Hand-over note after visiting the hobby brand

They sell radio-control gear under their own name and have it made under contract. They want a standard-size, high-voltage brushless RC servo for model helicopters and aeroplanes, 20,000 a year.

**Performance**
- At 7.4 V: 1.18 N m peak and 60 degrees in 0.08 s (750 degrees a second). It should hold 0.4 N m for long spells.
- Travel up to 90 degrees each way. Driving into the end at full torque must do no harm.
- Links hook on 7.5 to 8.5 mm from the axis and pull 4 kg in normal flight.
- Free play at the arm under 1 degree.

**What it fits**
- Tray opening 40.6 x 20.6 mm; four screws on 49 x 10 mm, in rubber grommets that need 4.4 mm holes and slide in from the end.
- At most 31 mm below the tray and 52 mm overall, arm and its screw included. At most 70 g.
- Pilots own arms with a 25-tooth, 5.9 mm spline and an M2.5 screw. We supply one round arm.
- Receiver: 6.0 to 7.4 V, three-way plug at 2.54 mm pitch, 1,520 microsecond pulses or a 100 kbit/s serial bus.

**Where it lives**
- Constant vibration, dust, splashes and exhaust oil. The tray is wood or plastic and carries no heat away.
- After a crash the owner changes the gears at home with a screwdriver and small pliers.

**Money and maker**
- They want it at 40 dollars ex works, to sell at about 120.
- The maker is a small-gear and plastics shop. It can't cut teeth finer than module 0.3, and everything is put together by hand at benches, so parts that can go in wrongly will.

## Design

**A ratio with little room**

Speed and torque together nearly fix the drive. The opening is 20.6 mm wide, so an upright motor can be about 16.6 mm across. I choose a bought stator and rotor of 15 mm, wound for 4,200 rpm/V and 1.36 ohm, with current limited to 4 A. It runs at 4,200 x 7.4 = 31,100 rpm and gives 2.27 mN m/A x 4 A = 9.1 mN m. An output of 750 degrees a second is 125 rpm, so the ratio may not exceed 249, less what friction takes. If four meshes and their pivots pass 64 %, 1.18 N m needs at least 1.18 / (0.0091 x 0.64) = 203. I have to land between the two.

Three meshes would be cheaper. But the gear room is 17.2 mm wide, and the output wheel fills it with 32 teeth of module 0.5, 16.6 mm over the tips. With a 12-tooth pinion that gives 2.67:1, and two meshes would have to supply the other 80:1, nine to one each. Ten teeth driving ninety at module 0.3, the shop's finest, makes a 27 mm wheel. So there are four meshes: 10:50, 12:48, 9:36 and 12:32, or 213:1.

**Folding the train over the motor**

Laying the motor down would need a crossed-axis stage. Standing it up keeps every gear a plain spur gear. The motor stands at one end and the potentiometer under the output at the other, with the board beneath both and the gears on a deck above.

The first three meshes all have 9 mm centres, so the train can fold back on itself. Gears 1 and 3 turn on one hardened 2 mm pin, and gear 2 sits on the motor's own axis. The motor pinion is already there, so a tower on the deck covers it and carries gear 2's lower bush. Gear 2's wheel is hat-shaped and fits over the tower. A window in the tower lets the first wheel reach the pinion.

At 1.18 N m on the arm, with about 89 % per mesh, gear 3 carries 0.5 N m, gear 2 0.14, gear 1 0.04 and the motor 8.6 mN m. The last mesh sees 1.18 / 0.008 = 148 N on 3.4 mm of face. That is 87 MPa nominal and roughly 2.5 times as much at the tooth root, so plastic gears are out. The last two meshes are case-hardened steel. The first wheel turns fastest and carries little, so it is aluminium. The first pinion is cut from tempered bar, which leaves its bore as reamed.

All gears but the last are turned and hobbed. That one, the output gear, combines teeth, stop dog, spline and a blind, stepped socket. From bar that means several set-ups per piece, and 20,000 a year at this price won't carry them. I have it metal injection moulded, then tapped, hardened and ground on its seats.

**Where the link's pull goes**

Full torque at the 7.6 mm holes is 1.18 / 0.0076 = 155 N. The middle of the arm's holes is 8.2 mm above the middle of the upper output bearing, and the bearings are 8.3 mm apart. From the pull alone the upper one takes 155 x 16.5 / 8.3 = 308 N, and the teeth can add about 37 N. I put the mounting tabs on the top case with that bearing, so its load reaches the tray without crossing a seam.

In the moulded arm, 1.18 N m at 2.95 mm radius is 400 N. Between the lead-ins it acts on about 2.2 mm of full spline, some 20 mm² of nylon in shear, or 20 MPa.

The controller ends travel at 90 degrees. At 95 the dog lies flat on a lug in the top case: about 197 N on 1.8 x 2.4 mm, or 46 MPa, against about 110 for damp glass-filled nylon at 23 C. A thin pin as the stop would concentrate that load.

**Plastic or metal round the motor**

An aluminium middle case would spread the motor's heat, but it has to be milled whole, or cast and then machined, and the tray would take none of the heat away. At 40 dollars I mould all three case parts in PA6-GF30 and let the electronics guard the winding. Holding 0.4 N m takes 0.4 / (213 x 0.64) = 2.9 mN m, or 1.29 A, and 1.29² x 1.36 is about 2.3 W cold, or 3.1 W at 120 C. A thermistor on the Hall board folds the current back before the winding passes 120 C.

Each case part opens along the vertical, and the tall walls have 0.5 degree of draft. The tower's window closes on faces leaning 3 degrees, which saves a slide in the mould. Four 2 x 30 mm screws run from the bottom into the top case and clamp all three parts.

**Feedback, wires and hands**

A potentiometer knows the arm's angle at switch-on and costs less than a magnetic sensor. An acetal coupling, sprung at both ends and stepped to fit one way only, turns it without play and keeps side loads off its track. Three Hall switches time the motor.

The motor's three phase pins and six Hall pins go straight down into the board. The phase pins are unevenly spaced, so the motor's cap fits one way only. A peg on the stator does the same for the motor in the case. The potentiometer has a 40 mm lead with a keyed plug, connected while the board is still outside, which folds as the board goes in. The receiver lead leaves through a rubber relief trapped in a notch at the lower seam. No wire crosses the moving joint.

Assembly starts with the middle case. Gear 1 slides in sideways and the pin drops through it. Motor, potentiometer and board follow from below. Then coupling, gear 2, output gear and gear 3 go on from above, and the covers close it. Only the outer rings of the output bearings are pressed; the inner rings slide. The owner takes off the arm and four screws, lifts the top case and the upper gears by hand, then draws the pin and rolls gear 1 out past the motor pinion. The price of the direct pins is that a motor change means unsoldering nine joints.

**Against the brief**

- Peak torque: 0.0091 x 213 x 0.64 = 1.24 N m on paper against 1.18. The efficiency is an estimate, so this is to be tested.
- Speed: 31,100 / 213 is 875 degrees a second against 750, before friction. The 750 take 26,700 rpm, or 6.35 V. That leaves 1.05 V, which 1.36 ohm drops at 0.77 A, and I expect a motor this size to draw less than that running free. To be tested. The same copper wound for 3,650 rpm/V and 1.8 ohm would leave 0.1 V, gone at about 0.05 A, and would miss.
- Holding 0.4 N m: the motor has the torque. How long before it folds back is to be tested. This is what the plastic case costs. Long spells aren't shown: the winding's steady temperature has to be worked out, and if it passes 120 C the middle case must be metal.
- Travel: met, 90 degrees with stops at 95. A steady push at full torque puts 46 MPa on the lug's face, but bending at its root, when hot, has still to be worked out; a blow at full speed, if the controller fails to stop at 90, is to be tested.
- Link holes and 4 kg pull: met. Holes lie at 7.6 and 8.4 mm, and 39 N at their middle puts 78 N on the upper bearing, to which the teeth can add about 10 N, against a static rating of about 220 N. A link ball standing higher adds about 5 N for each millimetre. A full stall through one link is different: I estimate a static safety of only 0.6, so the balls may mark the races. This stays open: the small 6 x 10 mm bearings must give way to ones of higher static rating, or the buyer rule out such a stall.
- Free play: the last mesh gives 0.045 / 8 = 0.32 degree, the third 0.12 and the first two 0.04, so 0.48 from the teeth. The pivots may add 0.3. The top case's three seats, at the worst edges of their 0.11 mm zones, tilt the shafts and can add about 0.2. That makes 0.98, with almost nothing to spare, so it is to be tested.
- Tray: met. The case is 40 x 20 mm, 40.1 long with its sticker, in an opening of 40.6 x 20.6, and the holes are 4.4 mm on 49 x 10, open to the ends. The lead's relief stands 6.4 mm out, so that end goes in first, tilted; in a thick tray the rubber has to give, which is to be tested.
- Height: met, 27.9 mm of 31 below the tray and 46.0 of 52 overall.
- Mass: met at 60 g against 70, of which the motor is about 20 and the case 14.
- Spline, screw and plug: met, with 25 teeth on 5.9 mm, M2.5 and 2.54 mm pitch. Supply: missed, as a 4 A stall at 6.0 V draws 16 x 1.36 / 6.0 = 3.6 A through contacts rated 3 A; the controller must cap it. Both signal types are for the controller's software and are to be tested.
- Dust, splashes and oil: both seams, the shaft and the screw heads have nitrile seals. To be tested.
- Vibration: the machine screws have locking patches and the motor pinion is bonded. To be tested.
- Gear change at home: screwdriver and pliers are enough, but rolling gear 1 past the motor pinion is to be tested with owners. The bonded motor pinion can't be changed there; the buyer must say if that will do.
- Module 0.3 limit: met for every gear cut in the shop, the finest being 0.3; the spline, at 0.22, is moulded.
- Hand assembly: not met yet. Motor, cap, potentiometer plug and coupling are keyed, but the Hall board also fits face down, so one stud and its hole must move. A coupling with even ends could go on half a turn out, with only the fitter's eye on its slit to prevent it. So the potentiometer's blade is 0.6 mm thick on one side and 1.5 on the other, which the fork's narrow side, 1.1 at its mouth, won't take. The tang's long side is 2.4 mm at its chamfered tip, against 2.0 in the socket's short side. Put on wrongly, coupling or output gear stands over 2 mm high. The price is a special potentiometer shaft.
- 40 dollars: not costed, which has to be done before release. The moulded case, moulded output gear and potentiometer serve it.

design.py (build123d, millimetres) builds the pieces and their assembly, and ends with product, the parts list, where each made piece names the folder of its shop programs. Its other words: bodies: what moves as one, the first standing still; joins: how the copies of a body hold; joints: a tree, each at 0 in the pose drawn; flexible: thin and springy; stops: copies that meet at the end of a range; couples: gears, screws, belts and cables; springs: their two ends; cables: drawn only; order: each copy with the way it comes from, and how far; show: about six seconds of the product at work; yearly: how many are made in a year; spec: the ratings, loads, sizes and flows of such a product; drives: what moves each axis; tools: tool points with their payload; tolerances: datums, sizes and fits that matter, by piece. Part 1 of 2:

FILE: design.py
"""Standard-size brushless RC servo: three moulded case parts, four spur meshes, potentiometer feedback."""
from math import acos, cos, pi, radians, sin, tan

from build123d import *

# ---------------------------------------------------------------- Case
LENGTH, WIDTH, HEIGHT = 40.0, 20.0, 36.8
CORNER_R, WALL, DRAFT = 1.5, 1.2, 0.5
UNDERSIDE = 0.6                                 # the servo stands on the heads of its case screws
TOP = UNDERSIDE + HEIGHT
LOWER_SEAM, DECK = 3.0, 24.6                    # the gear deck lies in the upper seam
DECK_T = 1.5
SLOPE = tan(radians(DRAFT))
LEAN = (DECK - LOWER_SEAM) * SLOPE              # the middle case narrows by this a side
SCREW_X, SCREW_Y = 17.4, 7.4
SCREW_SEAT, CASE_SCREW_D, CASE_SCREW_L = 1.66, 2.0, 30.0      # the seat is one head's height up
POST_R, SCREW_HOLE, PILOT_D, INSIDE_R = 1.9, 2.1, 1.7, 0.4
PILOT_DEPTHS = (10.2, 7.9)                      # cored up to the roof at the output end and at the motor end
LIP_T, LIP_H, LIP_PLAY = 0.8, 0.9, 0.04
CORD, GROOVE_W, GROOVE_DEPTH = 0.8, 0.7, 0.5    # case seals
GROOVE_INSET = WALL + LIP_PLAY - GROOVE_W / 2
RIB_T, RIB_H = 1.0, 1.5                         # ribs of the lower bearing's boss
SCREW_CORD, SCREW_SEAL_D, SCREW_SEAL_DEPTH = 0.4, 3.0, 0.3

# Top case
SHOULDER, BEVEL_X, BEVEL_FOOT, FALL_X, FALL_FOOT, EDGE_R = 36.7, -16.7, 34.4, 1.0, 33.3, 0.4
PAD_W, PAD_R, PAD_DRAFT = 17.2, 0.9, 3.0
PLATEAU_X = (-17.2, 0.0)
PAD_X, PAD_END_ANGLE = (1.2, 14.3), 31.0
BRIDGE_D = 6.0
BOSS_D, BOSS_TOP_D, BOSS_RIM, BOSS_TOP = 16.0, 12.4, 38.2, 39.4
LABEL_X, LABEL_L, LABEL_W, LABEL_R, FILM_T, LABEL_RECESS = 7.8, 11.4, 15.6, 0.5, 0.1, 0.15
STICKER_W, STICKER_H, STICKER_R, STICKER_Z = 10.2, 7.4, 0.8, 8.4
# Mounting tabs: standard servo pattern, 49 x 10
TAB_Z, TAB_T, TAB_W, TAB_SPAN, TAB_R = 27.9, 2.3, 17.6, 54.6, 0.9
MOUNT_X, MOUNT_Y, MOUNT_D, MOUNT_GAP = 24.5, 5.0, 4.4, 2.9
GUSSET_T, GUSSET_H, GUSSET_TIP, GUSSET_X, TAB_BLEND = 1.3, 1.7, 0.4, 24.4, 0.5
# Bottom cover
FLOOR_T, FLANGE_T, PAN_INSET, PAN_ANGLE, NOTCH_R = 1.1, 0.8, 0.15, 25.0, 2.2

# ---------------------------------------------------------------- Gear train, 213:1
# (module, pinion teeth, wheel teeth, shift, backlash taken off the pinion, and off the wheel); pinions are shifted out, wheels in
MESH_1, MESH_2 = (0.3, 10, 50, 0.4, 0.025, 0.025), (0.3, 12, 48, 0.4, 0.02, 0.02)
MESH_3, MESH_4 = (0.4, 9, 36, 0.5, 0.03, 0.01), (0.5, 12, 32, 0.4, 0.035, 0.01)
SEAT_POSITION = 0.11                            # zone of the top case's three seats, which set the last two meshes
OUTPUT_X = -10.0
CENTRE_X = OUTPUT_X + MESH_4[0] * (MESH_4[1] + MESH_4[2]) / 2
MOTOR_X = CENTRE_X + MESH_1[0] * (MESH_1[1] + MESH_1[2]) / 2
END_PLAY, FLOAT = 0.05, 0.15                    # FLOAT: axial room where a stack ends in a moulding
GRIP, LIGHT_GRIP, STEEL_GRIP = 0.03, 0.02, 0.005        # interferences on the diameter
ALLOY_GRIP = 0.04                               # the first pinion's turned stub bites into its light-alloy wheel
SLIP, BOND = 0.005, 0.02                        # play on the diameter of a bearing's sliding seat and of a bonded seat
LEAD_IN, EDGE = 0.3, 0.15                       # length of a lead-in and of a broken edge
FLARE = LEAD_IN * tan(radians(30))
PIN_D, CENTRE_PIN_Z, CENTRE_PIN_L = 2.0, 22.6, 13.8
BUSH_D, BUSH_BORE, BUSH_L, BUSH_BOSS_D, BUSH_PROUD = 3.5, 2.0, 2.2, 5.6, 0.2      # H7: a push fit on the centre pin
LINER_SEAT_D, LINER_D, LINER_BORE = 3.0, 2.97, 2.01     # the liner is bonded in, so that its bore keeps its size
GEAR_1_Z = CENTRE_PIN_Z + BUSH_L + END_PLAY
WHEEL_1_T, PINION_1_L, PINION_1_BORE, STUB_1_D = 1.0, 3.2, 2.03, 3.5
GEAR_3_Z = GEAR_1_Z + PINION_1_L + END_PLAY
WHEEL_3_T, PINION_3_L, STUB_3_D, STUB_3_L = 2.0, 6.0, 6.5, 2.1
GEAR_TOP = GEAR_3_Z + PINION_3_L
UPPER_BUSH_Z = GEAR_TOP + FLOAT
BRIM_Z, BRIM_T, HAT_D, HAT_BORE, HAT_H, CROWN_T = 26.2, 1.6, 9.6, 7.5, 5.3, 1.5
PINION_2_D, STUB_2_D, JOURNAL_D, JOURNAL_L = 4.7, 4.0, 1.98, 2.1      # the nine teeth are topped to keep a land
PINION_2_Z = BRIM_Z + HAT_H - CROWN_T
PINION_2_L = GEAR_TOP - PINION_2_Z
TOWER_BUSH_Z = PINION_2_Z - END_PLAY - BUSH_L
TOWER_D, TOWER_BORE, WINDOW_TOP, SHUT_OFF = 6.8, 4.5, 26.7, 3.0
GEAR_ROOM = 0.25
MOTOR_PINION_Z, MOTOR_PINION_L = 24.0, 2.5

# ---------------------------------------------------------------- Output
BEARING = (6.0, 10.0, 2.5)                      # MR106
LOWER_BEARING_Z, UPPER_BEARING_Z = 26.6, 34.9
BEARING_SHOULDER_D, BEARING_RELIEF_D, RELIEF = 6.8, 8.8, 0.2
BOSS_END = LOWER_BEARING_Z + BEARING[2] - 0.1   # top of the deck's boss
# Only the outer rings are pressed, the lower into the gear and the upper into the top case. The inner rings slide
# on boss and shaft, so that no press goes through the balls, and top case and gear lift off by hand
OUTPUT_POCKET_D, OUTPUT_SEAT_D = BEARING[1] - STEEL_GRIP, BEARING[0] - SLIP
OUTPUT_SEAT_Z, GROUND_CORNER = UPPER_BEARING_Z - FLOAT, 0.1       # the rings' chamfers clear the ground corners
OUTPUT_HUB_D, OUTPUT_WHEEL_Z, OUTPUT_WHEEL_TOP = 12.0, 27.9, 31.5
SHAFT_CORD, SHAFT_SEAL_D, SHAFT_SEAL_W = 0.6, 7.0, 0.8
SPLINE_TEETH, SPLINE_D, SPLINE_MODULE, SPLINE_SHIFT, SPLINE_ANGLE = 25, 5.9, 0.22, 0.5, 30
SPLINE_Z, SHAFT_TOP = 38.8, 42.7
SPLINE_GRIP, SPLINE_GRIP_EVERY = 0.02, 5        # every fifth groove of the horn is tight on its flanks: a push fit
HORN_SCREW_D, HORN_SCREW_L, TAP_DRILL, TAP_DEPTH, TAP_DRILL_DEPTH = 2.5, 6.0, 2.05, 5.8, 6.8
SOCKET_W, SOCKET_L, SOCKET_SHORT, SOCKET_DEPTH = 2.5, 3.2, 2.0, 2.4      # the side toward -x is short, as a key
TRAVEL, STOP_OFFSET, DOG_R, DOG_H = 95, 1.5, 7.0, 2.8             # the stop faces lie STOP_OFFSET beside the axis
LUG_L, LUG_T, LUG_Y, LUG_Z = 3.6, 1.2, 5.05, 31.9
HORN_Z, HORN_H, HORN_D, HORN_T, HORN_HUB_D, HORN_FLOOR = 39.8, 5.7, 21.0, 2.3, 8.8, 1.2
HORN_HOLE_D, HORN_HOLE_R, HORN_HOLE_PITCH = 1.5, 7.6, 3.5
HORN_RECESS_D, HORN_POCKET_D = 5.5, (7.1, 9.2)  # the ring between them is thickened to fill
HORN_POCKET_DEPTH, HORN_RIBS, HORN_RIB_T = 1.2, 8, 0.8
HORN_ANGLE = 3 * 360 / SPLINE_TEETH             # three spline teeth round from the case's axis

# ---------------------------------------------------------------- Motor
MOTOR_D, MOTOR_L, MOTOR_FACE, CAN_BORE, CAN_FRONT = 16.6, 16.0, 21.8, 15.0, 1.8
MOTOR_Z = MOTOR_FACE - MOTOR_L
NOSE_D, NOSE_H, MOTOR_SCREW_R, MOTOR_SCREW_D, MOTOR_SCREW_L, MOTOR_SCREW_SEAT = 5.6, 1.0, 5.6, 1.6, 4.0, 24.0
# The shaft slides in both inner rings. The front one lies between the hubs of rotor and pinion, and holds the rotor both ways;
# a spring between rotor and rear ring preloads the pair with 1.6 N
MOTOR_BEARING, MOTOR_BEARING_HOLE, REAR_BEARING_Z = (1.5, 4.0, 2.0), 3.1, 6.5     # 681XZZ
MOTOR_SEAT_D, MOTOR_SHAFT_D = MOTOR_BEARING[1] + BOND, MOTOR_BEARING[0] - SLIP
MOTOR_SHAFT_L, SHAFT_FLAT = 20.0, 0.5           # the pinion's flat lies this far from the axis
SHAFT_FLAT_L = MOTOR_PINION_L - LEAD_IN
PINION_HUB_D, PINION_HUB_BORE = 2.4, 1.55
PINION_HUB_L = MOTOR_PINION_Z - (MOTOR_FACE - CAN_FRONT + MOTOR_BEARING[2])
PINION_HUB_DEPTH = PINION_HUB_L + MOTOR_PINION_L - SHAFT_FLAT_L + EDGE        # the round bore ends past the flat's shoulder
SPRING_D, SPRING_WIRE, SPRING_COILS, SPRING_L, SPRING_FREE = 2.1, 0.25, 3, 2.5, 3.4
SPRING_Z = REAR_BEARING_Z + MOTOR_BEARING[2]
ROTOR_Z = SPRING_Z + SPRING_L
CAP_T, CAP_H, CAP_WALL, CAP_GRIP = 1.4, 2.8, 0.85, 0.08
RIM_Z, RIM_T, RIM_BORE = 0.3, 0.35, 15.1        # the cap's back keeps the steel rim off the control board
CAP_FLANGE_Z = RIM_Z + RIM_T
FLANGE_SEAT_D = MOTOR_D - 2 * RIM_T
CAP_FLANGE_D = FLANGE_SEAT_D - 0.1
CAP_GATE_Y = 7.4                                # a flat keeps the gate's vestige clear of the can
STATOR_Z, STATOR_L, STATOR_BORE, COIL_HEAD, STATOR_SLOTS, STATOR_STEP_D = 12.1, 6.5, 7.4, 1.2, 6, 14.2
MAGNET_D, MAGNET_Z, MAGNET_L, ROTOR_HUB_D = 7.0, 11.1, 8.0, 2.2
PEG_D, PEG_HOLE, PEG_R, PEG_ANGLE, PEG_BOSS_D = 1.2, 1.25, 6.3, 30, 3.4           # the stator's peg, between two coils
PHASE_R, PHASE_PIN_D, PHASE_HOLE, PIN_END_Z = 6.0, 0.8, 1.0, 3.8
PHASE_ANGLES = (0, 118, 242)                    # uneven, so that the cap goes on one way only
HALL_D, HALL_T, HALL_BORE = 14.6, 0.8, 2.8
HALL_STUD_D, HALL_STUD_HOLE, HALL_STUD_R, HALL_STUD_ANGLE, HALL_POST_D = 0.95, 1.0, 5.9, 60, 2.0
HALL_ROW_X, HALL_PITCH, HALL_PINS, HALL_PIN_W, HALL_HOLE = -4.8, 1.27, 6, 0.4, 0.75
SPACER_W, SPACER_L, SPACER_H = 2.1, HALL_PINS * HALL_PITCH, 1.0                   # body of a 1.27 mm pin header
CAP_NOTCH_W, CAP_NOTCH_ANGLE = 1.4, 148
POCKET_PLAY, PARTITION_T, PARTITION_Z = 0.1, 1.0, 13.0

# ---------------------------------------------------------------- Feedback, board and lead
POT_W, POT_H, POT_COLLAR_D, POT_COLLAR_H, POT_SHAFT_D = 10.0, 5.0, 4.0, 1.2, 2.0
POT_Z = DECK - DECK_T - POT_H
POT_EAR, POT_EAR_T, POT_SCREW_D, POT_SCREW_L, POT_BOSS_D = (7.2, -3.2), 1.2, 1.7, 6.0, 3.6
POT_TAG_X, POT_TAG_PITCH, POT_TAG_L = -3.8, 2.0, 1.8
BLADE_T, BLADE_L, FORK_DEPTH, FORK_STEP = (0.6, 1.5), 2.4, 2.7, 0.2       # the blade is thin toward -x and thick toward +x, as a key
TANG_PLAY, TANG_R, SLIT_W, SLIT_DEPTH = 0.1, 0.8, 0.6, 3.2
CRUSH, CRUSH_RIB_R, CRUSH_RIB_PITCH = 0.2, 0.25, 1.1              # the ribs stand this much oversize
COUPLING_Z, COUPLING_D, COUPLING_L, COUPLING_HOLE = 24.5, 3.4, 4.7, 4.06      # the hole leaves the fork room to spread
BOARD_Z, BOARD_T, BOARD_L, BOARD_W = 4.7, 1.0, 36.8, 17.1
BOARD_CORNER, BOARD_NOTCH_X = 3.4, -15.4
LEDGE_X, LEDGE_T, LEDGE_H = (-12.5, -3.0), 1.0, 0.7
LEAD_PAD_X, LEAD_PAD_PITCH = -13.0, 1.9
# JST ACH connector of the potentiometer's lead, three ways
HEADER_X, HEADER_Y, HEADER_L, HEADER_W, HEADER_H, HEADER_WALL, HEADER_FLOOR, HEADER_PITCH = -9.6, 5.1, 4.3, 5.4, 1.4, 0.6, 0.2, 1.2
HEADER_KEY = 0.5
BOARD_TOP = BOARD_Z + BOARD_T
CORE_D, POT_WIRE_D = 1.2, 0.6
SLACK_X, SLACK_R = (-13.2, -2.4), 1.9           # the two folds of the potentiometer's lead
NECK_W, NECK_H, COLLAR_W, COLLAR_H, COLLAR_T = 5.4, 2.6, 7.0, 4.6, 1.1
NECK_SQUEEZE = 0.3                              # the notch squeezes the strain relief on to the lead
LEAD_Z = LOWER_SEAM + NECK_H / 2
TAIL_L, TAIL_ROOT, TAIL_TIP = 5.3, (6.0, 3.8), (5.2, 2.4)
PLUG_X, PLUG_Y, PLUG_L, PLUG_W, PLUG_H, PLUG_PITCH = -150.0, -2.0, 14.0, 7.8, 2.6, 2.54
CONTACT_W, CONTACT_L = 1.5, 10.0

SCREWS = [(sx * SCREW_X, sy * SCREW_Y) for sx in (-1, 1) for sy in (-1, 1)]
PHASES = [(PHASE_R * cos(radians(a)), PHASE_R * sin(radians(a))) for a in PHASE_ANGLES]
HALL_ROW = [(HALL_ROW_X, (k - (HALL_PINS - 1) / 2) * HALL_PITCH) for k in range(HALL_PINS)]
HALL_STUDS = [(HALL_STUD_R * cos(radians(HALL_STUD_ANGLE)), side * HALL_STUD_R * sin(radians(HALL_STUD_ANGLE))) for side in (-1, 1)]
PEG_AT = (PEG_R * cos(radians(PEG_ANGLE)), PEG_R * sin(radians(PEG_ANGLE)))
POT_SCREW_AT = (OUTPUT_X + POT_EAR[0], POT_EAR[1])
UP = (Align.CENTER, Align.CENTER, Align.MIN)
DOWN = (Align.CENTER, Align.CENTER, Align.MAX)


# ================================================================ Shared sketches and features
def level(z):
    return Plane.XY.offset(z)


def polar(r, angle):
    return r * cos(angle), r * sin(angle)


def tip_d(module, teeth, shift, _thinning=0):
    return module * (teeth + 2 + 2 * shift)


def pinion_of(mesh):
    """Module, teeth, shift and the pinion's share of the backlash."""
    module, teeth, _, shift, thinning, _ = mesh
    return module, teeth, shift, thinning


def wheel_of(mesh):
    module, _, teeth, shift, _, thinning = mesh
    return module, teeth, -shift, thinning


def toothed(module, teeth, shift, thinning, pressure=20, outside=None, root=None, every=1):
    """Outline of involute teeth, one of them centred on +x; each tooth, or one in every few, is thinned."""
    alpha = radians(pressure)
    base_r = module * teeth / 2 * cos(alpha)
    root_r = (root or module * (teeth - 2.5 + 2 * shift)) / 2
    tip_r = (outside or tip_d(module, teeth, shift)) / 2
    start_r = max(base_r, root_r)

    def half_angle(r):
        roll = acos(base_r / r)
        return (pi / 2 + 2 * shift * tan(alpha)) / teeth + tan(alpha) - alpha - tan(roll) + roll

    flank = [(r, half_angle(r)) for r in (start_r + (tip_r - start_r) * f for f in (0, 0.15, 0.4, 0.7, 1))]
    if root_r < base_r - 0.01:
        flank.insert(0, (root_r, flank[0][1]))

    def side(k, way):
        less = thinning / (module * teeth) if k % every == 0 else 0
        return [Vector(polar(r, k * pitch + way * (h - less))) for r, h in flank]

    pitch, edges = 2 * pi / teeth, []
    for k in range(teeth):
        rising, falling = side(k, -1), side(k, 1)[::-1]
        edges += [Edge.make_spline(rising), Edge.make_three_point_arc(rising[-1], polar(tip_r, k * pitch), falling[0]),
                  Edge.make_spline(falling), Edge.make_three_point_arc(falling[-1], polar(flank[0][0], (k + 0.5) * pitch), side(k + 1, -1)[0])]
    return Face(Wire(edges))


def case_outline(inset):
    """The case's plan, set in all round."""
    with BuildSketch() as outline:
        RectangleRounded(LENGTH - 2 * inset, WIDTH - 2 * inset, max(CORNER_R - inset, 0.3))
    return outline.sketch


def cornered(inset, radius, blend=0):
    """The case's plan less its four screw corners."""
    with BuildSketch() as outline:
        Rectangle(LENGTH - 2 * inset, WIDTH - 2 * inset)
        with Locations(*[(x + radius * (x / SCREW_X), y + radius * (y / SCREW_Y)) for x, y in SCREWS]):
            RectangleRounded(4 * radius, 4 * radius, radius, mode=Mode.SUBTRACT)
        if blend:
            fillet(outline.vertices().filter_by(lambda v: abs(v.X) > LENGTH / 2 - inset - 0.01 or abs(v.Y) > WIDTH / 2 - inset - 0.01), blend)
    return outline.sketch


def room(inset, radius, z0, z1):
    """The inside of a case part between its screw posts, open at z0 and drafted toward z1."""
    lean = (z1 - z0) * SLOPE
    with BuildPart() as inside:
        for z, more in ((z0, 0), (z1, lean)):
            with BuildSketch(level(z)):
                add(cornered(inset + more, radius + more, INSIDE_R + 0.1))
        loft(ruled=True)
        fillet(inside.edges().group_by(Axis.Z)[-1], INSIDE_R)
    return inside.part


def turned(profile):
    """A body of revolution about z from (radius, z) corners."""
    with BuildPart() as body:
        with BuildSketch(Plane.XZ):
            Polygon(*profile, align=None)
        revolve(axis=Axis.Z)
    return body.part


def drafted(d, z0, z1, angle=DRAFT):
    """A round pin that is d across at z0 and narrows toward z1."""
    return turned([(0, z0), (d / 2, z0), (d / 2 - abs(z1 - z0) * tan(radians(angle)), z1), (0, z1)])


def seat(d, mouth, floor):
    """A round seat between two heights, with a lead-in at its mouth."""
    inward = LEAD_IN if floor > mouth else -LEAD_IN
    return turned([(0, mouth), (d / 2 + FLARE, mouth), (d / 2, mouth + inward), (d / 2, floor), (0, floor)])


def spigot(d, root, tip):
    """A round peg between two heights, with a lead-in at its tip."""
    back = LEAD_IN if root > tip else -LEAD_IN
    return turned([(0, root), (d / 2, root), (d / 2, tip + back), (d / 2 - FLARE, tip), (0, tip)])


def side_profile(corners, width):
    """A side view (x, z), drawn out across the case."""
    with BuildPart() as body:
        with BuildSketch(Plane.XZ):
            Polygon(*corners, align=None)
        extrude(amount=width / 2, both=True)
    return body.part


def drill_point(d):
    return d / 2 / tan(radians(59))


def seal_groove(z):
    """Groove for a case seal, sunk into the face at z."""
    with BuildPart() as groove:
        with BuildSketch(level(z)):
            add(case_outline(GROOVE_INSET - GROOVE_W / 2))
            add(case_outline(GROOVE_INSET + GROOVE_W / 2), mode=Mode.SUBTRACT)
        extrude(amount=-GROOVE_DEPTH)
    return groove.part


# ================================================================ Moulded pieces
def tower_window():
    """Opening through deck and tower, in which the first wheel reaches the motor pinion."""
    edge = CENTRE_X + tip_d(*wheel_of(MESH_1)) / 2 + GEAR_ROOM
    foot = MOTOR_FACE - 1
    with BuildPart() as window:
        with Locations((MOTOR_X, 0)):
            add(drafted(TOWER_D + 2 * (DECK - foot) * tan(radians(SHUT_OFF)), foot, WINDOW_TOP, SHUT_OFF))
        add(side_profile([(0, foot), (edge + 0.1, foot), (edge, WINDOW_TOP), (0, WINDOW_TOP)], WIDTH), mode=Mode.INTERSECT)
    return window.part


def make_middle_case():
    under = DECK - DECK_T
    inner_x, inner_y = LENGTH / 2 - LEAN - WALL, WIDTH / 2 - LEAN - WALL
    pocket_r, bore_r = MOTOR_D / 2 + POCKET_PLAY, COUPLING_HOLE / 2
    with BuildPart() as case:
        with BuildSketch(level(LOWER_SEAM)):
            add(case_outline(0))
        extrude(amount=DECK - LOWER_SEAM, taper=DRAFT)
        add(room(WALL, POST_R, LOWER_SEAM, under), mode=Mode.SUBTRACT)

        # Curved partition of the motor pocket
        with BuildSketch(level(under)):
            with Locations((MOTOR_X, 0)):
                Circle(pocket_r + PARTITION_T + 0.1)
                with Locations((-2.5, 0)):
                    Rectangle(6, WIDTH - WALL)
                Circle(pocket_r, mode=Mode.SUBTRACT)
                with Locations((-1.5, 0)):
                    Rectangle(WIDTH, WIDTH, align=(Align.MIN, Align.CENTER), mode=Mode.SUBTRACT)
            Rectangle(LENGTH, WIDTH - WALL, mode=Mode.INTERSECT)
        extrude(amount=PARTITION_Z - under, taper=DRAFT)
        # Ledges that the board lies against
        with BuildSketch(level(under)):
            with Locations(*[(x, side * inner_y) for x in LEDGE_X for side in (-1, 1)]):
                Rectangle(LEDGE_T + 0.3, 2 * LEDGE_H + 0.3)
        extrude(amount=BOARD_TOP - under, taper=DRAFT)
        # Ribs that clock the potentiometer, and its screw boss
        with BuildSketch(level(under)):
            with Locations((OUTPUT_X, 0)), GridLocations(0, POT_W + 0.1 + LEDGE_T, 1, 2):
                Rectangle(POT_W - 3, LEDGE_T)
        extrude(amount=-2, taper=DRAFT)
        with Locations(POT_SCREW_AT):
            add(drafted(POT_BOSS_D, under, POT_Z + POT_EAR_T))
            add(drafted(0.85 * POT_SCREW_D, POT_Z + POT_EAR_T, DECK), mode=Mode.SUBTRACT)
        # Pads that the motor's face is drawn against
        with BuildSketch(level(under)):
            with Locations((MOTOR_X, 0)):
                Circle(NOSE_D / 2 + 1.6)
                SlotCenterToCenter(2 * MOTOR_SCREW_R, 4.6, rotation=90)
                SlotCenterPoint((PEG_AT[0] / 2, PEG_AT[1] / 2), PEG_AT, PEG_BOSS_D)
            with Locations((CENTRE_X, 0)):
                Circle(BUSH_BOSS_D / 2)
        extrude(amount=MOTOR_FACE - under)
        # Hole for the stator's peg, which clocks the motor and its pins to the board
        with Locations((MOTOR_X + PEG_AT[0], PEG_AT[1])):
            add(seat(PEG_HOLE + 0.05, MOTOR_FACE, under), mode=Mode.SUBTRACT)

        # Locating lips for the top case
        with BuildSketch(level(DECK)):
            with GridLocations(2 * (inner_x - LIP_PLAY) - LIP_T, 0, 2, 1):
                Rectangle(LIP_T, 10)
            with GridLocations(25, 2 * (inner_y - LIP_PLAY) - LIP_T, 2, 2):
                Rectangle(4.6, LIP_T)
        extrude(amount=LIP_H, taper=5)
        add(seal_groove(DECK), mode=Mode.SUBTRACT)
        # Ribs that stiffen the deck under the lower output bearing; at mid-travel the coupling's slit lies along the cross rib
        with BuildSketch(level(DECK)):
            with Locations((OUTPUT_X, 0)):
                Rectangle(RIB_T, 2 * inner_y - LIP_T)
                Rectangle(inner_x + OUTPUT_X - LIP_T / 2, RIB_T, align=(Align.MAX, Align.CENTER))
        extrude(amount=RIB_H, taper=2)
        # Boss of the lower output bearing; its shoulder is cut back for the first wheel
        with BuildSketch(level(DECK)):
            with Locations((OUTPUT_X, 0)):
                Circle(BEARING_SHOULDER_D / 2 + 0.1)
                with Locations((BEARING[0] / 2 - 0.4, 0)):
                    Rectangle(2, WIDTH / 2, align=(Align.MIN, Align.CENTER), mode=Mode.SUBTRACT)
        extrude(amount=LOWER_BEARING_Z - DECK)
        with Locations((OUTPUT_X, 0)):
            add(spigot(OUTPUT_SEAT_D, DECK, BOSS_END))
            add(turned([(0, under), (bore_r + 0.05 + FLARE, under), (bore_r + 0.05, under + LEAD_IN), (bore_r, BOSS_END - LEAD_IN),
                        (bore_r + FLARE, BOSS_END), (0, BOSS_END)]), mode=Mode.SUBTRACT)
        # Seat of the centre pin's bush
        with Locations((CENTRE_X, 0)):
            add(seat(BUSH_D, DECK, CENTRE_PIN_Z), mode=Mode.SUBTRACT)
        # Tower over the motor pinion, which carries the second gear's lower bush
        tower_top = TOWER_BUSH_Z + BUSH_L - BUSH_PROUD
        with Locations((MOTOR_X, 0)):
            add(drafted(TOWER_D, DECK, tower_top, SHUT_OFF))
            add(drafted(TOWER_BORE, MOTOR_FACE, WINDOW_TOP, 1), mode=Mode.SUBTRACT)
            add(seat(NOSE_D + 0.04, MOTOR_FACE, MOTOR_FACE + NOSE_H + 0.2), mode=Mode.SUBTRACT)
            add(seat(BUSH_D, tower_top, TOWER_BUSH_Z), mode=Mode.SUBTRACT)
        add(tower_window(), mode=Mode.SUBTRACT)
        with Locations(*[(MOTOR_X, side * MOTOR_SCREW_R, DECK) for side in (-1, 1)]):
            CounterBoreHole(0.9, 1.75, DECK - MOTOR_SCREW_SEAT, DECK - MOTOR_FACE)

        # Case screws, and the notch of the strain relief
        with Locations(*SCREWS):
            add(drafted(SCREW_HOLE + 2 * LEAN, LOWER_SEAM, DECK), mode=Mode.SUBTRACT)
        with Locations((-LENGTH / 2, 0, LOWER_SEAM)):
            Box(4 * WALL, NECK_W, NECK_H, align=UP, mode=Mode.SUBTRACT)
    return case.part


def roof_line(drop):
    """Side view of the top case's shoulders, lowered by drop."""
    end = LENGTH / 2
    return [(-end, DECK - 1), (end, DECK - 1), (end, FALL_FOOT - drop), (FALL_X, SHOULDER - drop),
            (BEVEL_X + drop / 3, SHOULDER - drop), (-end, BEVEL_FOOT - 1.25 * drop)]


def raised_pad(x0, x1, lean_0, lean_1, foot):
    """A pad on the roof from x0 to x1 at its top, whose ends lean out by the two angles."""
    rise = TOP - foot
    out_0, out_1, out_y = (rise * tan(radians(a)) for a in (lean_0, lean_1, PAD_DRAFT))
    with BuildPart() as pad:
        with BuildSketch(level(foot)):
            with Locations(((x0 - out_0 + x1 + out_1) / 2, 0)):
                RectangleRounded(x1 + out_1 - x0 + out_0, PAD_W + 2 * out_y, PAD_R)
        with BuildSketch(level(TOP)):
            with Locations(((x0 + x1) / 2, 0)):
                RectangleRounded(x1 - x0, PAD_W, PAD_R)
        loft(ruled=True)
        fillet(pad.edges().group_by(Axis.Z)[-1], 0.2)
    return pad.part


def make_top_case():
    waist = LEAN - (TAB_Z - DECK) * SLOPE       # the mould parts under the tabs, where the case is widest
    ceiling, tab_top = TOP - WALL - 0.1, TAB_Z + TAB_T
    bearing_r, bearing_top = (BEARING[1] - GRIP) / 2, UPPER_BEARING_Z + BEARING[2]
    with BuildPart() as case:
        with BuildSketch(level(TAB_Z)):
            add(case_outline(waist))
        extrude(amount=TOP - TAB_Z, taper=DRAFT)
        add(side_profile(roof_line(0), 2 * WIDTH), mode=Mode.INTERSECT)
        roof = case.faces().filter_by(lambda f: f.normal_at().Z > 0.5)
        rim = [e for e in roof.edges() if sum(e in f.edges() for f in roof) == 1]
        fillet(rim, EDGE_R)
        with BuildSketch(level(TAB_Z)):
            add(case_outline(waist))
        extrude(amount=DECK - TAB_Z, taper=DRAFT)
        # Plateau, label pad, the bridge between them, and the bearing boss
        add(raised_pad(*PLATEAU_X, 35, PAD_DRAFT, BEVEL_FOOT + 0.4))
        add(raised_pad(*PAD_X, PAD_DRAFT, PAD_END_ANGLE, FALL_FOOT))
        with Locations((CENTRE_X, 0, SHOULDER - 0.5)):
            Cylinder(BRIDGE_D / 2, TOP - SHOULDER + 0.5, align=UP)
        with Locations((OUTPUT_X, 0)):
            add(turned([(0, SHOULDER - 1.3), (BOSS_D / 2, SHOULDER - 1.3), (BOSS_D / 2 - 0.4, BOSS_RIM),
                        (BOSS_TOP_D / 2, BOSS_TOP), (0, BOSS_TOP)]))
        with BuildSketch(level(TOP)):
            with Locations((LABEL_X, 0)):
                RectangleRounded(LABEL_L + 0.2, LABEL_W + 0.2, LABEL_R + 0.1)
        extrude(amount=-LABEL_RECESS, mode=Mode.SUBTRACT)

        # Mounting tabs with open holes, blends at their roots, and gussets
        with BuildSketch(level(TAB_Z)):
            RectangleRounded(TAB_SPAN, TAB_W, TAB_R)
            with GridLocations(2 * MOUNT_X, 2 * MOUNT_Y, 2, 2):
                Circle(MOUNT_D / 2, mode=Mode.SUBTRACT)
            with GridLocations(TAB_SPAN, 2 * MOUNT_Y, 2, 2):
                Rectangle(TAB_SPAN - 2 * MOUNT_X, MOUNT_GAP, mode=Mode.SUBTRACT)
        extrude(amount=TAB_T, taper=DRAFT)
        across = case.edges().filter_by(Axis.Y).filter_by_position(Axis.Z, tab_top - 0.01, tab_top + 0.01)
        fillet(across.group_by(SortBy.LENGTH)[-1], TAB_BLEND)
        root = LENGTH / 2 - WALL / 2
        for side in (-1, 1):
            add(side_profile([(side * root, tab_top), (side * GUSSET_X, tab_top), (side * (GUSSET_X - 0.2), tab_top + GUSSET_TIP),
                              (side * root, tab_top + GUSSET_H)][::side], GUSSET_T))

        # Gear room, which rises into the pads
        with BuildPart(mode=Mode.SUBTRACT) as gear_room:
            add(room(LEAN + WALL, POST_R - 0.1, DECK, TOP))
            add(side_profile(roof_line(WALL), 2 * WIDTH), mode=Mode.INTERSECT)
            low = FALL_FOOT - WALL - 1
            with BuildSketch(level(low)):
                with Locations((CENTRE_X, 0)):
                    Rectangle(28, PAD_W - 2 * WALL + 0.2)
            with BuildSketch(level(ceiling)):
                with Locations((CENTRE_X - 0.8, 0)):
                    Rectangle(26.2, PAD_W - 2 * WALL)
            loft(ruled=True)
            fillet(gear_room.edges().group_by(Axis.Z)[-1], INSIDE_R)
        # Seats of the upper bearing and the shaft seal
        seal_top = bearing_top + RELIEF + SHAFT_SEAL_W
        with Locations((OUTPUT_X, 0)):
            add(drafted(BEARING[1] + 2 * WALL, ceiling, UPPER_BEARING_Z, 2))
            add(turned([(0, UPPER_BEARING_Z), (bearing_r + 0.2, UPPER_BEARING_Z), (bearing_r, UPPER_BEARING_Z + 0.3),
                        (bearing_r, bearing_top), (BEARING_RELIEF_D / 2, bearing_top), (BEARING_RELIEF_D / 2, bearing_top + RELIEF),
                        (SHAFT_SEAL_D / 2, bearing_top + RELIEF), (SHAFT_SEAL_D / 2, seal_top), (BEARING[0] / 2 + 0.15, seal_top),
                        (BEARING[0] / 2 + 0.15, BOSS_TOP), (0, BOSS_TOP)]), mode=Mode.SUBTRACT)
        # Bosses of the two pin bushes
        with Locations((CENTRE_X, 0), (MOTOR_X, 0)):
            add(drafted(BUSH_BOSS_D, ceiling, UPPER_BUSH_Z + BUSH_PROUD, 2))
            add(seat(BUSH_D, UPPER_BUSH_Z + BUSH_PROUD, UPPER_BUSH_Z + BUSH_L), mode=Mode.SUBTRACT)
        with Locations((CENTRE_X, 0, CENTRE_PIN_Z + CENTRE_PIN_L + FLOAT)):
            Cylinder(PIN_D / 2 + 0.05, BUSH_L, align=DOWN, mode=Mode.SUBTRACT)
        # Cored lugs that the output gear's dog meets face to face
        with BuildSketch(level(ceiling)):
            with Locations((OUTPUT_X + STOP_OFFSET - (ceiling - OUTPUT_WHEEL_TOP) * SLOPE + LUG_L / 2, 0)):
                Rectangle(LUG_L, WIDTH - WALL - 2 * LEAN)
                Rectangle(LUG_L, 2 * LUG_Y, mode=Mode.SUBTRACT)
                with GridLocations(0, 2 * (LUG_Y + LUG_T) + LUG_L, 1, 2):
                    Rectangle(LUG_L - 2 * LUG_T, LUG_L, mode=Mode.SUBTRACT)
        extrude(amount=LUG_Z - ceiling, taper=DRAFT)
        for x, y in SCREWS:
            with Locations((x, y)):
                add(drafted(PILOT_D, DECK, DECK + PILOT_DEPTHS[x > 0]), mode=Mode.SUBTRACT)
    return case.part


def make_bottom_cover():
    inner_x, inner_y = LENGTH / 2 - WALL - LIP_PLAY, WIDTH / 2 - WALL - LIP_PLAY
    flange = LOWER_SEAM - FLANGE_T
    with BuildPart() as cover:
        with BuildSketch(level(flange)):
            add(case_outline(PAN_INSET))
        extrude(amount=UNDERSIDE - flange, taper=PAN_ANGLE)
        # The corners are stepped back for the screw heads
        with BuildSketch():
            Rectangle(LENGTH, WIDTH)
            add(cornered(0, NOTCH_R), mode=Mode.SUBTRACT)
        extrude(amount=SCREW_SEAT, mode=Mode.SUBTRACT)
        with BuildSketch(level(flange)):
            add(case_outline(0))
        extrude(amount=FLANGE_T)
        with BuildSketch(level(LOWER_SEAM)):
            add(cornered(WALL + LIP_PLAY + LIP_T, NOTCH_R + 0.9, INSIDE_R + 0.1))
        extrude(amount=UNDERSIDE + FLOOR_T - LOWER_SEAM, taper=5, mode=Mode.SUBTRACT)
        fillet(cover.faces().filter_by(lambda f: f.normal_at().Z > 0.9).sort_by(Axis.Z)[0].edges(), INSIDE_R - 0.1)
        # Lips that locate the cover and catch the board if it sags
        with BuildSketch(level(LOWER_SEAM)):
            with GridLocations(0, 2 * inner_y - LIP_T, 1, 2):
                Rectangle(28, LIP_T)
            with Locations((inner_x - LIP_T / 2, 0)):
                Rectangle(LIP_T, 8)
        extrude(amount=BOARD_Z - FLOAT - LOWER_SEAM, taper=1)
        add(seal_groove(LOWER_SEAM), mode=Mode.SUBTRACT)
        # Screw holes with a recess for their seals
        with Locations(*[Pos(x, y, SCREW_SEAT) * Rot(180, 0, 0) for x, y in SCREWS]):
            CounterBoreHole(SCREW_HOLE / 2, SCREW_SEAL_D / 2, SCREW_SEAL_DEPTH, LOWER_SEAM - SCREW_SEAT)
    return cover.part


def make_horn():
    under, socket = HORN_H - HORN_T, SHAFT_TOP - HORN_Z
    with BuildPart() as horn:
        with BuildSketch(Plane.XZ) as section:
            Polygon((0, 0), (HORN_HUB_D / 2 - 0.06, 0), (HORN_HUB_D / 2, under), (HORN_D / 2, under), (HORN_D / 2 - 0.04, HORN_H),
                    (0, HORN_H), align=None)
            fillet(section.vertices().sort_by_distance((HORN_HUB_D / 2, under))[0], 0.7)
            fillet([section.vertices().sort_by_distance(p)[0] for p in ((HORN_D / 2, HORN_H), (HORN_HUB_D / 2, 0))], 0.25)
        revolve(axis=Axis.Z)
        grooves = toothed(SPLINE_MODULE, SPLINE_TEETH, SPLINE_SHIFT, SPLINE_GRIP, SPLINE_ANGLE, SPLINE_D + 0.04, SPLINE_D - 0.55, SPLINE_GRIP_EVERY)
        extrude(grooves, amount=socket, dir=(0, 0, 1), mode=Mode.SUBTRACT)
        Cone(SPLINE_D / 2 + 0.15, SPLINE_D / 2 - 0.35, 0.4, align=UP, mode=Mode.SUBTRACT)
        with Locations((0, 0, HORN_H)):
            CounterBoreHole(HORN_SCREW_D / 2 + 0.1, HORN_RECESS_D / 2, HORN_H - socket - HORN_FLOOR)
        # Ribbed ring of pockets round the screw
        with BuildSketch(level(HORN_H)):
            Circle(HORN_POCKET_D[1] / 2)
            Circle(HORN_POCKET_D[0] / 2, mode=Mode.SUBTRACT)
            with PolarLocations(HORN_POCKET_D[0] / 2, HORN_RIBS):
                Rectangle(4, HORN_RIB_T, mode=Mode.SUBTRACT)
        extrude(amount=-HORN_POCKET_DEPTH, mode=Mode.SUBTRACT)
        # Four rows of three link holes
        with BuildSketch(level(HORN_H)):
            with PolarLocations(HORN_HOLE_R, 4), GridLocations(0, HORN_HOLE_PITCH, 1, 3):
                Circle(HORN_HOLE_D / 2)
        extrude(amount=-HORN_T, mode=Mode.SUBTRACT)
    return horn.part


def make_coupling():
    """Takes the output's angle down to the potentiometer. Its fork and its split, oblong tang spring on their partners with crush ribs,
    without play, and slide at right angles to each other, which keeps side loads off the track. Both are stepped to fit one way only"""
    top = COUPLING_L + SOCKET_DEPTH - 2 * TANG_PLAY
    r = CRUSH_RIB_R
    with BuildPart() as coupling:
        add(drafted(COUPLING_D, 0, COUPLING_L))
        with BuildSketch(level(COUPLING_L)):
            RectangleRounded(SOCKET_W - TANG_PLAY, SOCKET_L - 2 * TANG_PLAY, TANG_R)
        extrude(amount=top - COUPLING_L)
        chamfer(coupling.edges().group_by(Axis.Z)[-1], LEAD_IN)
        with GridLocations(SOCKET_W + CRUSH - 2 * r, CRUSH_RIB_PITCH, 2, 2):
            add(turned([(0, COUPLING_L), (r, COUPLING_L), (r, top - 0.8), (r / 4, top - 0.35), (0, top - 0.35)]))
        # The tang's short side
        with Locations((0, 0, COUPLING_L)), GridLocations(0, SOCKET_SHORT - 2 * TANG_PLAY + COUPLING_D, 1, 2):
            Box(COUPLING_D, COUPLING_D, SOCKET_DEPTH, align=(Align.MAX, Align.CENTER, Align.MIN), mode=Mode.SUBTRACT)
        with Locations((0, 0, top)):
            Box(SLIT_W, 2 * COUPLING_D, SLIT_DEPTH, align=DOWN, mode=Mode.SUBTRACT)
        # The fork's narrow gap, then its wide one, each with its ribs
        for thickness, start, x in zip(BLADE_T, (-COUPLING_D, -FORK_STEP), (-CRUSH_RIB_PITCH / 2, CRUSH_RIB_PITCH / 2)):
            jaw = (thickness + TANG_PLAY) / 2
            with BuildSketch(Plane.YZ.offset(start)):
                Polygon((-jaw - 0.2, 0), (jaw + 0.2, 0), (jaw, 0.3), (jaw, FORK_DEPTH), (-jaw, FORK_DEPTH), (-jaw, 0.3), align=None)
            extrude(amount=2 * COUPLING_D, mode=Mode.SUBTRACT)
            with Locations((x, 0)), GridLocations(0, thickness - CRUSH + 2 * r, 1, 2):
                add(turned([(0, 0.4), (r / 4, 0.4), (r, 0.9), (r, FORK_DEPTH), (0, FORK_DEPTH)]))
    return coupling.part


def lead_section():
    """The three cores and the web between them."""
    with BuildSketch() as section:
        with GridLocations(CORE_D, 0, 3, 1):
            Circle(CORE_D / 2)
        Rectangle(2 * CORE_D, CORE_D / 2)
    return section.sketch


def make_motor_cap():
    """Closes the motor and carries its rear bearing and the Hall board"""
    spigot_r, seat_r, seat_z = (CAN_BORE + CAP_GRIP) / 2, (MOTOR_BEARING[1] - LIGHT_GRIP) / 2, REAR_BEARING_Z - MOTOR_Z
    back_r, flange_r = RIM_BORE / 2 - 0.1, CAP_FLANGE_D / 2
    with BuildPart() as cap:
        add(turned([(MOTOR_BEARING_HOLE / 2, 0), (back_r, 0), (back_r + 0.02, CAP_FLANGE_Z), (flange_r, CAP_FLANGE_Z),
                    (flange_r, CAP_T - 0.15), (flange_r - 0.15, CAP_T), (spigot_r, CAP_T), (spigot_r, CAP_H - 0.3),
                    (spigot_r - 0.15, CAP_H), (spigot_r - CAP_WALL + 0.04, CAP_H), (spigot_r - CAP_WALL, CAP_WALL),
                    (seat_r + 1, CAP_WALL), (seat_r + 0.95, CAP_H), (seat_r + 0.15, CAP_H), (seat_r, CAP_H - 0.3), (seat_r, seat_z),
                    (MOTOR_BEARING_HOLE / 2, seat_z)]))
        with Locations((0, CAP_GATE_Y)):
            Box(MOTOR_D, 1, CAP_H, align=(Align.CENTER, Align.MIN, Align.MIN), mode=Mode.SUBTRACT)
        # Two notches in the rim take the corners of the pin header's body
        with BuildSketch(level(CAP_T)):
            for side in (-1, 1):
                with PolarLocations(spigot_r - CAP_WALL / 2, 1, side * CAP_NOTCH_ANGLE):
                    Rectangle(2 * CAP_WALL, CAP_NOTCH_W)
        extrude(amount=CAP_H - CAP_T, taper=-DRAFT, mode=Mode.SUBTRACT)
        # The Hall board lies on boss, rim and two posts, whose studs clock it
        with Locations(*HALL_STUDS):
            add(drafted(HALL_POST_D, CAP_WALL, CAP_H, 1))
            add(spigot(HALL_STUD_D, CAP_H, CAP_H + HALL_T + LEAD_IN))
        with BuildSketch():
            with Locations(*PHASES):
                Circle(PHASE_HOLE / 2)
            with Locations((HALL_ROW_X, 0)):
                SlotCenterToCenter((HALL_PINS - 1) * HALL_PITCH, 1.0, rotation=90)
        extrude(amount=CAP_H, mode=Mode.SUBTRACT)
    return cap.part


def make_strain_relief():
    """The origin lies on the lead's axis, in the case's end face."""
    inside = WALL + 0.05
    with BuildPart() as relief:
        with BuildSketch(Plane.YZ):
            RectangleRounded(COLLAR_W, COLLAR_H, 0.6)
        extrude(amount=-COLLAR_T)
        with BuildSketch(Plane.YZ.offset(-COLLAR_T)):
            RectangleRounded(*TAIL_ROOT, 0.8)
        with BuildSketch(Plane.YZ.offset(-COLLAR_T - TAIL_L)):
            RectangleRounded(*TAIL_TIP, 0.8)
        loft(ruled=True)
        # Neck in the case's notch and inner collar
        with BuildSketch(Plane.YZ):
            Rectangle(NECK_W + NECK_SQUEEZE, NECK_H + NECK_SQUEEZE)
        extrude(amount=inside)
        with BuildSketch(Plane.YZ.offset(inside)):
            with Locations((0, -NECK_H / 2)):
                Rectangle(COLLAR_W, (NECK_H + COLLAR_H) / 2, align=(Align.CENTER, Align.MIN))
        extrude(amount=0.9)
        with BuildSketch(Plane.YZ):
            add(lead_section())
        extrude(amount=10, both=True, mode=Mode.SUBTRACT)
    return relief.part


# ================================================================ Gears and turned pieces
def bore_cut(d, length):
    """A through bore with a lead-in at each end."""
    return turned([(0, 0), (d / 2 + FLARE, 0), (d / 2, LEAD_IN), (d / 2, length - LEAD_IN), (d / 2 + FLARE, length), (0, length)])


def stub_cut(d, length):
    """Turns a pinion's teeth down at z = 0 to a toothed stub, which is pressed into the wheel's bore."""
    return turned([(d / 2 - 0.1, 0), (d, 0), (d, length), (d / 2, length), (d / 2, EDGE)])


def pinion(mesh, length, stub_d, stub_l, bore):
    with BuildPart() as gear:
        extrude(toothed(*pinion_of(mesh)), amount=length, dir=(0, 0, 1))
        add(stub_cut(stub_d, stub_l), mode=Mode.SUBTRACT)
        add(bore_cut(bore, length), mode=Mode.SUBTRACT)
    return gear.part


def bush(outside, bore, length):
    """It enters its seat with the end at z = 0, and takes its pin at the other, the thrust face."""
    with BuildPart() as sleeve:
        add(spigot(outside, length, 0))
        add(seat(bore, length, 0), mode=Mode.SUBTRACT)
    return sleeve.part


def make_motor_pinion():
    """Its D-shaped bore slides on to the shaft's flat until the hub meets the front bearing's inner ring, and is bonded;
    z = 0 is the lower end of the teeth."""
    bore_end = PINION_HUB_DEPTH - PINION_HUB_L
    with BuildPart() as gear:
        extrude(toothed(*pinion_of(MESH_1)), amount=MOTOR_PINION_L, dir=(0, 0, 1))
        Cylinder(PINION_HUB_D / 2, PINION_HUB_L, align=DOWN)
        with BuildSketch():
            Circle((MOTOR_SHAFT_D + BOND) / 2)
            with Locations((SHAFT_FLAT + BOND / 2, 0)):
                Rectangle(1, 2, align=(Align.MIN, Align.CENTER), mode=Mode.SUBTRACT)
        extrude(amount=MOTOR_PINION_L, mode=Mode.SUBTRACT)
        add(seat(PINION_HUB_BORE, -PINION_HUB_L, bore_end), mode=Mode.SUBTRACT)
        with Locations((0, 0, bore_end)):
            Cone(PINION_HUB_BORE / 2, 0, drill_point(PINION_HUB_BORE), align=UP, mode=Mode.SUBTRACT)
    return gear.part


def make_motor_shaft():
    """Hardened and ground, with a flat for the pinion; z = 0 is its rear end."""
    r = MOTOR_SHAFT_D / 2
    with BuildPart() as shaft:
        add(turned([(0, 0), (r - FLARE, 0), (r, LEAD_IN), (r, MOTOR_SHAFT_L - LEAD_IN), (r - FLARE, MOTOR_SHAFT_L), (0, MOTOR_SHAFT_L)]))
        with Locations((SHAFT_FLAT, 0, MOTOR_SHAFT_L)):
            Box(1, 2, SHAFT_FLAT_L, align=(Align.MIN, Align.CENTER, Align.MAX), mode=Mode.SUBTRACT)
    return shaft.part


def make_preload_spring():
    """Compression spring at its fitted length."""
    with BuildPart() as spring:
        Cylinder(SPRING_D / 2, SPRING_L, align=UP)
        Hole(SPRING_D / 2 - SPRING_WIRE)
    return spring.part


def make_first_wheel():
    with BuildPart() as gear:
        extrude(toothed(*wheel_of(MESH_1)), amount=WHEEL_1_T, dir=(0, 0, 1))
        add(seat(STUB_1_D, WHEEL_1_T, 0), mode=Mode.SUBTRACT)
    return gear.part


def make_first_pinion():
    """Of quenched and tempered bar, 32 HRC, so that its bore stays as it is reamed."""
    return pinion(MESH_2, PINION_1_L, STUB_1_D + ALLOY_GRIP, WHEEL_1_T, PINION_1_BORE)


def make_second_wheel():
    """Hat-shaped, to sit over the tower."""
    with BuildPart() as gear:
        extrude(toothed(*wheel_of(MESH_2)), amount=BRIM_T, dir=(0, 0, 1))
        add(turned([(0, BRIM_T), (HAT_D / 2, BRIM_T), (HAT_D / 2, HAT_H - 0.3), (HAT_D / 2 - 0.3, HAT_H), (0, HAT_H)]))
        Cylinder(HAT_BORE / 2, HAT_H - CROWN_T, align=UP, mode=Mode.SUBTRACT)
        add(seat(STUB_2_D, HAT_H, HAT_H - CROWN_T), mode=Mode.SUBTRACT)
    return gear.part


def make_second_pinion():
    """Cut on its own shaft, whose ground journals run in the bushes of tower and top case; z = 0 is the lower end of the teeth."""
    with BuildPart() as gear:
        extrude(toothed(*pinion_of(MESH_3), outside=PINION_2_D), amount=PINION_2_L, dir=(0, 0, 1))
        add(stub_cut(STUB_2_D + LIGHT_GRIP, CROWN_T), mode=Mode.SUBTRACT)
        add(spigot(JOURNAL_D, 0, -JOURNAL_L))
        add(spigot(JOURNAL_D, PINION_2_L, PINION_2_L + JOURNAL_L))
    return gear.part


def make_third_wheel():
    with BuildPart() as gear:
        extrude(toothed(*wheel_of(MESH_3)), amount=WHEEL_3_T, dir=(0, 0, 1))
        add(bore_cut(STUB_3_D, WHEEL_3_T), mode=Mode.SUBTRACT)
    return gear.part


def make_third_pinion():
    return pinion(MESH_4, PINION_3_L, STUB_3_D + GRIP, STUB_3_L, LINER_SEAT_D)


def make_gear_liner():
    """Plain bearing of the hardened third pinion"""
    return bush(LINER_D, LINER_BORE, PINION_3_L)

def make_output_gear():
    """Wheel, stop dog, shaft and spline in one; z = 0 is the mouth of the lower bearing's pocket."""
    wheel_z, wheel_top, seat_z, spline_z, top = (z - LOWER_BEARING_Z for z in (OUTPUT_WHEEL_Z, OUTPUT_WHEEL_TOP, OUTPUT_SEAT_Z, SPLINE_Z, SHAFT_TOP))
    pocket_r, seat_r, floor = OUTPUT_POCKET_D / 2, OUTPUT_SEAT_D / 2, BEARING[2] + RELIEF
    with BuildPart() as gear:
        add(turned([(0, 0), (OUTPUT_HUB_D / 2 - 0.2, 0), (OUTPUT_HUB_D / 2, 0.2), (OUTPUT_HUB_D / 2, wheel_top),
                    (BEARING_SHOULDER_D / 2 + 0.03, wheel_top), (BEARING_SHOULDER_D / 2, seat_z), (seat_r + GROUND_CORNER, seat_z),
                    (seat_r, seat_z + GROUND_CORNER), (seat_r, spline_z - LEAD_IN), (SPLINE_D / 2, spline_z), (0, spline_z)]))
        extrude(level(wheel_z) * toothed(*wheel_of(MESH_4)), amount=wheel_top - wheel_z, dir=(0, 0, 1))
        extrude(level(spline_z) * toothed(SPLINE_MODULE, SPLINE_TEETH, SPLINE_SHIFT, 0, SPLINE_ANGLE, SPLINE_D),
                amount=top - spline_z, dir=(0, 0, 1))
        add(turned([(SPLINE_D / 2 - 0.3, top), (SPLINE_D / 2 + 0.1, top - 0.4), (SPLINE_D / 2 + 0.1, top)]), mode=Mode.SUBTRACT)
        # Stop dog: its flanks converge, so that at each end of travel one lies flat on a lug of the top case
        slant = radians(TRAVEL - 90)
        root_w, tip_w = ((STOP_OFFSET - r * sin(slant)) / cos(slant) for r in (1, DOG_R))
        with BuildSketch(level(wheel_top)):
            Polygon((-1, root_w), (-DOG_R, tip_w), (-DOG_R, -tip_w), (-1, -root_w), align=None)
        extrude(amount=DOG_H, taper=DRAFT)
        # Bearing pocket, and the socket of the coupling
        add(turned([(0, 0), (pocket_r + FLARE, 0), (pocket_r, LEAD_IN), (pocket_r, BEARING[2] - GROUND_CORNER), (pocket_r - GROUND_CORNER, BEARING[2]),
                    (BEARING_RELIEF_D / 2, BEARING[2]), (BEARING_RELIEF_D / 2, floor), (0, floor)]), mode=Mode.SUBTRACT)
        for z, more in ((floor, LEAD_IN), (floor + LEAD_IN, 0), (floor + SOCKET_DEPTH, 0)):
            with BuildSketch(level(z)):
                RectangleRounded(SOCKET_W + 2 * more, SOCKET_L + 2 * more, 0.3 + more)
        loft(ruled=True, mode=Mode.SUBTRACT)
        # The socket's short side, which bars a tang that is half a turn out
        with Locations((0, 0, floor)), GridLocations(0, SOCKET_SHORT + 1, 1, 2):
            Box(2, 1, SOCKET_DEPTH + 0.3, align=(Align.MAX, Align.CENTER, Align.MIN))
        # M2.5 for the horn screw
        drilled = top - TAP_DRILL_DEPTH
        add(turned([(0, top), (HORN_SCREW_D / 2, top), (HORN_SCREW_D / 2, top - TAP_DEPTH), (TAP_DRILL / 2, top - TAP_DEPTH),
                    (TAP_DRILL / 2, drilled), (0, drilled - drill_point(TAP_DRILL))]), mode=Mode.SUBTRACT)
    return gear.part


def make_pin_bush():
    """A straight knurl holds it in the case; it is drawn plain"""
    return bush(BUSH_D + GRIP, BUSH_BORE, BUSH_L)


def make_motor_can():
    """Its rim is rolled over the cap's flange; z = 0 is the cap's back"""
    step, inside, nose = STATOR_Z + STATOR_L - MOTOR_Z, MOTOR_L - CAN_FRONT, MOTOR_L + NOSE_H
    seat_r, seat_top = MOTOR_SEAT_D / 2, inside + MOTOR_BEARING[2]
    with BuildPart() as can:
        add(turned([(RIM_BORE / 2, RIM_Z), (MOTOR_D / 2, RIM_Z), (MOTOR_D / 2, MOTOR_L - 0.4), (MOTOR_D / 2 - 0.4, MOTOR_L), (NOSE_D / 2, MOTOR_L),
                    (NOSE_D / 2, nose - 0.3), (NOSE_D / 2 - 0.3, nose), (MOTOR_BEARING_HOLE / 2, nose), (MOTOR_BEARING_HOLE / 2, seat_top),
                    (seat_r, seat_top), (seat_r, inside + LEAD_IN), (seat_r + FLARE, inside), (STATOR_STEP_D / 2, inside),
                    (STATOR_STEP_D / 2, step), (CAN_BORE / 2, step), (CAN_BORE / 2, CAP_T + LEAD_IN), (CAN_BORE / 2 + 0.1, CAP_T),
                    (FLANGE_SEAT_D / 2, CAP_T), (FLANGE_SEAT_D / 2, CAP_FLANGE_Z), (RIM_BORE / 2, CAP_FLANGE_Z)]))
        with Locations(*[(0, side * MOTOR_SCREW_R, MOTOR_L) for side in (-1, 1)]):
            Hole(MOTOR_SCREW_D / 2, CAN_FRONT)
        # The stator's peg passes through the front
        with Locations((*PEG_AT, MOTOR_L)):
            Hole(PEG_HOLE / 2, CAN_FRONT)
    return can.part


# ================================================================ Boards and films
def control_board_outline():
    """Corners of the control board, cut away for the screw posts and the strain relief"""
    x, y, c = BOARD_L / 2, BOARD_W / 2, BOARD_CORNER
    half = [(x, y - c), (x - c + 1, y - c), (x - c, y - c + 1), (x - c, y), (c - x, y), (c - x, y - c + 1), (BOARD_NOTCH_X, y - c + 0.6)]
    return half + [(px, -py) for px, py in reversed(half)]


def make_control_board():
    with BuildPart() as board:
        with BuildSketch():
            Polygon(*control_board_outline(), align=None)
            with Locations((MOTOR_X, 0)):
                with Locations(*PHASES):
                    Circle(PHASE_HOLE / 2, mode=Mode.SUBTRACT)
                with Locations(*HALL_ROW):
                    Circle(HALL_HOLE / 2, mode=Mode.SUBTRACT)
        extrude(amount=BOARD_T)
    return board.part


def make_hall_board():
    """Three Hall switches under the rotor's end and a thermistor under a coil; the stator's pins pass it freely"""
    with BuildPart() as board:
        with BuildSketch():
            Circle(HALL_D / 2)
            Circle(HALL_BORE / 2, mode=Mode.SUBTRACT)
            with Locations(*PHASES):
                Circle(PHASE_HOLE / 2, mode=Mode.SUBTRACT)
            with Locations(*HALL_ROW):
                Circle(HALL_HOLE / 2, mode=Mode.SUBTRACT)
            with Locations(*HALL_STUDS):
                Circle(HALL_STUD_HOLE / 2, mode=Mode.SUBTRACT)
        extrude(amount=HALL_T)
    return board.part


def film(length, width, radius):
    with BuildPart() as label:
        with BuildSketch():
            RectangleRounded(length, width, radius)
        extrude(amount=FILM_T)
    return label.part


def make_label():
    return film(LABEL_L, LABEL_W, LABEL_R)


def make_lot_sticker():
    return film(STICKER_W, STICKER_H, STICKER_R)


# ================================================================ Bought pieces
def bearing_ring(size, outer):
    """One ring of a ball bearing; balls, cage and shields are drawn as part of the outer one"""
    bore, outside, width = size
    land, edge = (outside - bore) * 0.13, 0.12
    a, b, c, d = bore / 2, bore / 2 + land, outside / 2 - land, outside / 2
    if outer:
        return turned([(b + 0.04, 0.15), (c, 0.15), (c, 0), (d - edge, 0), (d, edge), (d, width - edge), (d - edge, width), (c, width),
                       (c, width - 0.15), (b + 0.04, width - 0.15)])
    return turned([(a, edge), (a + edge, 0), (b, 0), (b, width), (a + edge, width), (a, width - edge)])


def pin(d, length):
    c = d / 10
    return turned([(0, 0), (d / 2 - c, 0), (d / 2, c), (d / 2, length - c), (d / 2 - c, length), (0, length)])


def pan_screw(d, length, head_d, head_h, point=None):
    """Cross-recessed pan head screw; point is the length of a tapping screw's tip."""
    tip_r, tip_l = (0.1 * d, point) if point else (0.38 * d, 0.12 * d)
    with BuildPart() as screw:
        with BuildSketch(Plane.XZ):
            with BuildLine():
                Polyline((0.28 * head_d, head_h), (0, head_h), (0, -length), (tip_r, -length), (d / 2, tip_l - length), (d / 2, 0),
                         (head_d / 2, 0), (head_d / 2, 0.45 * head_h))
                RadiusArc((head_d / 2, 0.45 * head_h), (0.28 * head_d, head_h), -0.3 * head_d)
            make_face()
        revolve(axis=Axis.Z)
        for plane in (Plane.XZ, Plane.YZ):
            with BuildSketch(plane):
                Polygon((-0.3 * head_d, head_h), (-0.1 * head_d, 0.3 * head_h), (0.1 * head_d, 0.3 * head_h), (0.3 * head_d, head_h), align=None)
            extrude(amount=0.07 * head_d, both=True, mode=Mode.SUBTRACT)
    return screw.part


def o_ring(bore, cord):
    with BuildPart() as ring:
        Torus((bore + cord) / 2, cord / 2)
    return ring.part
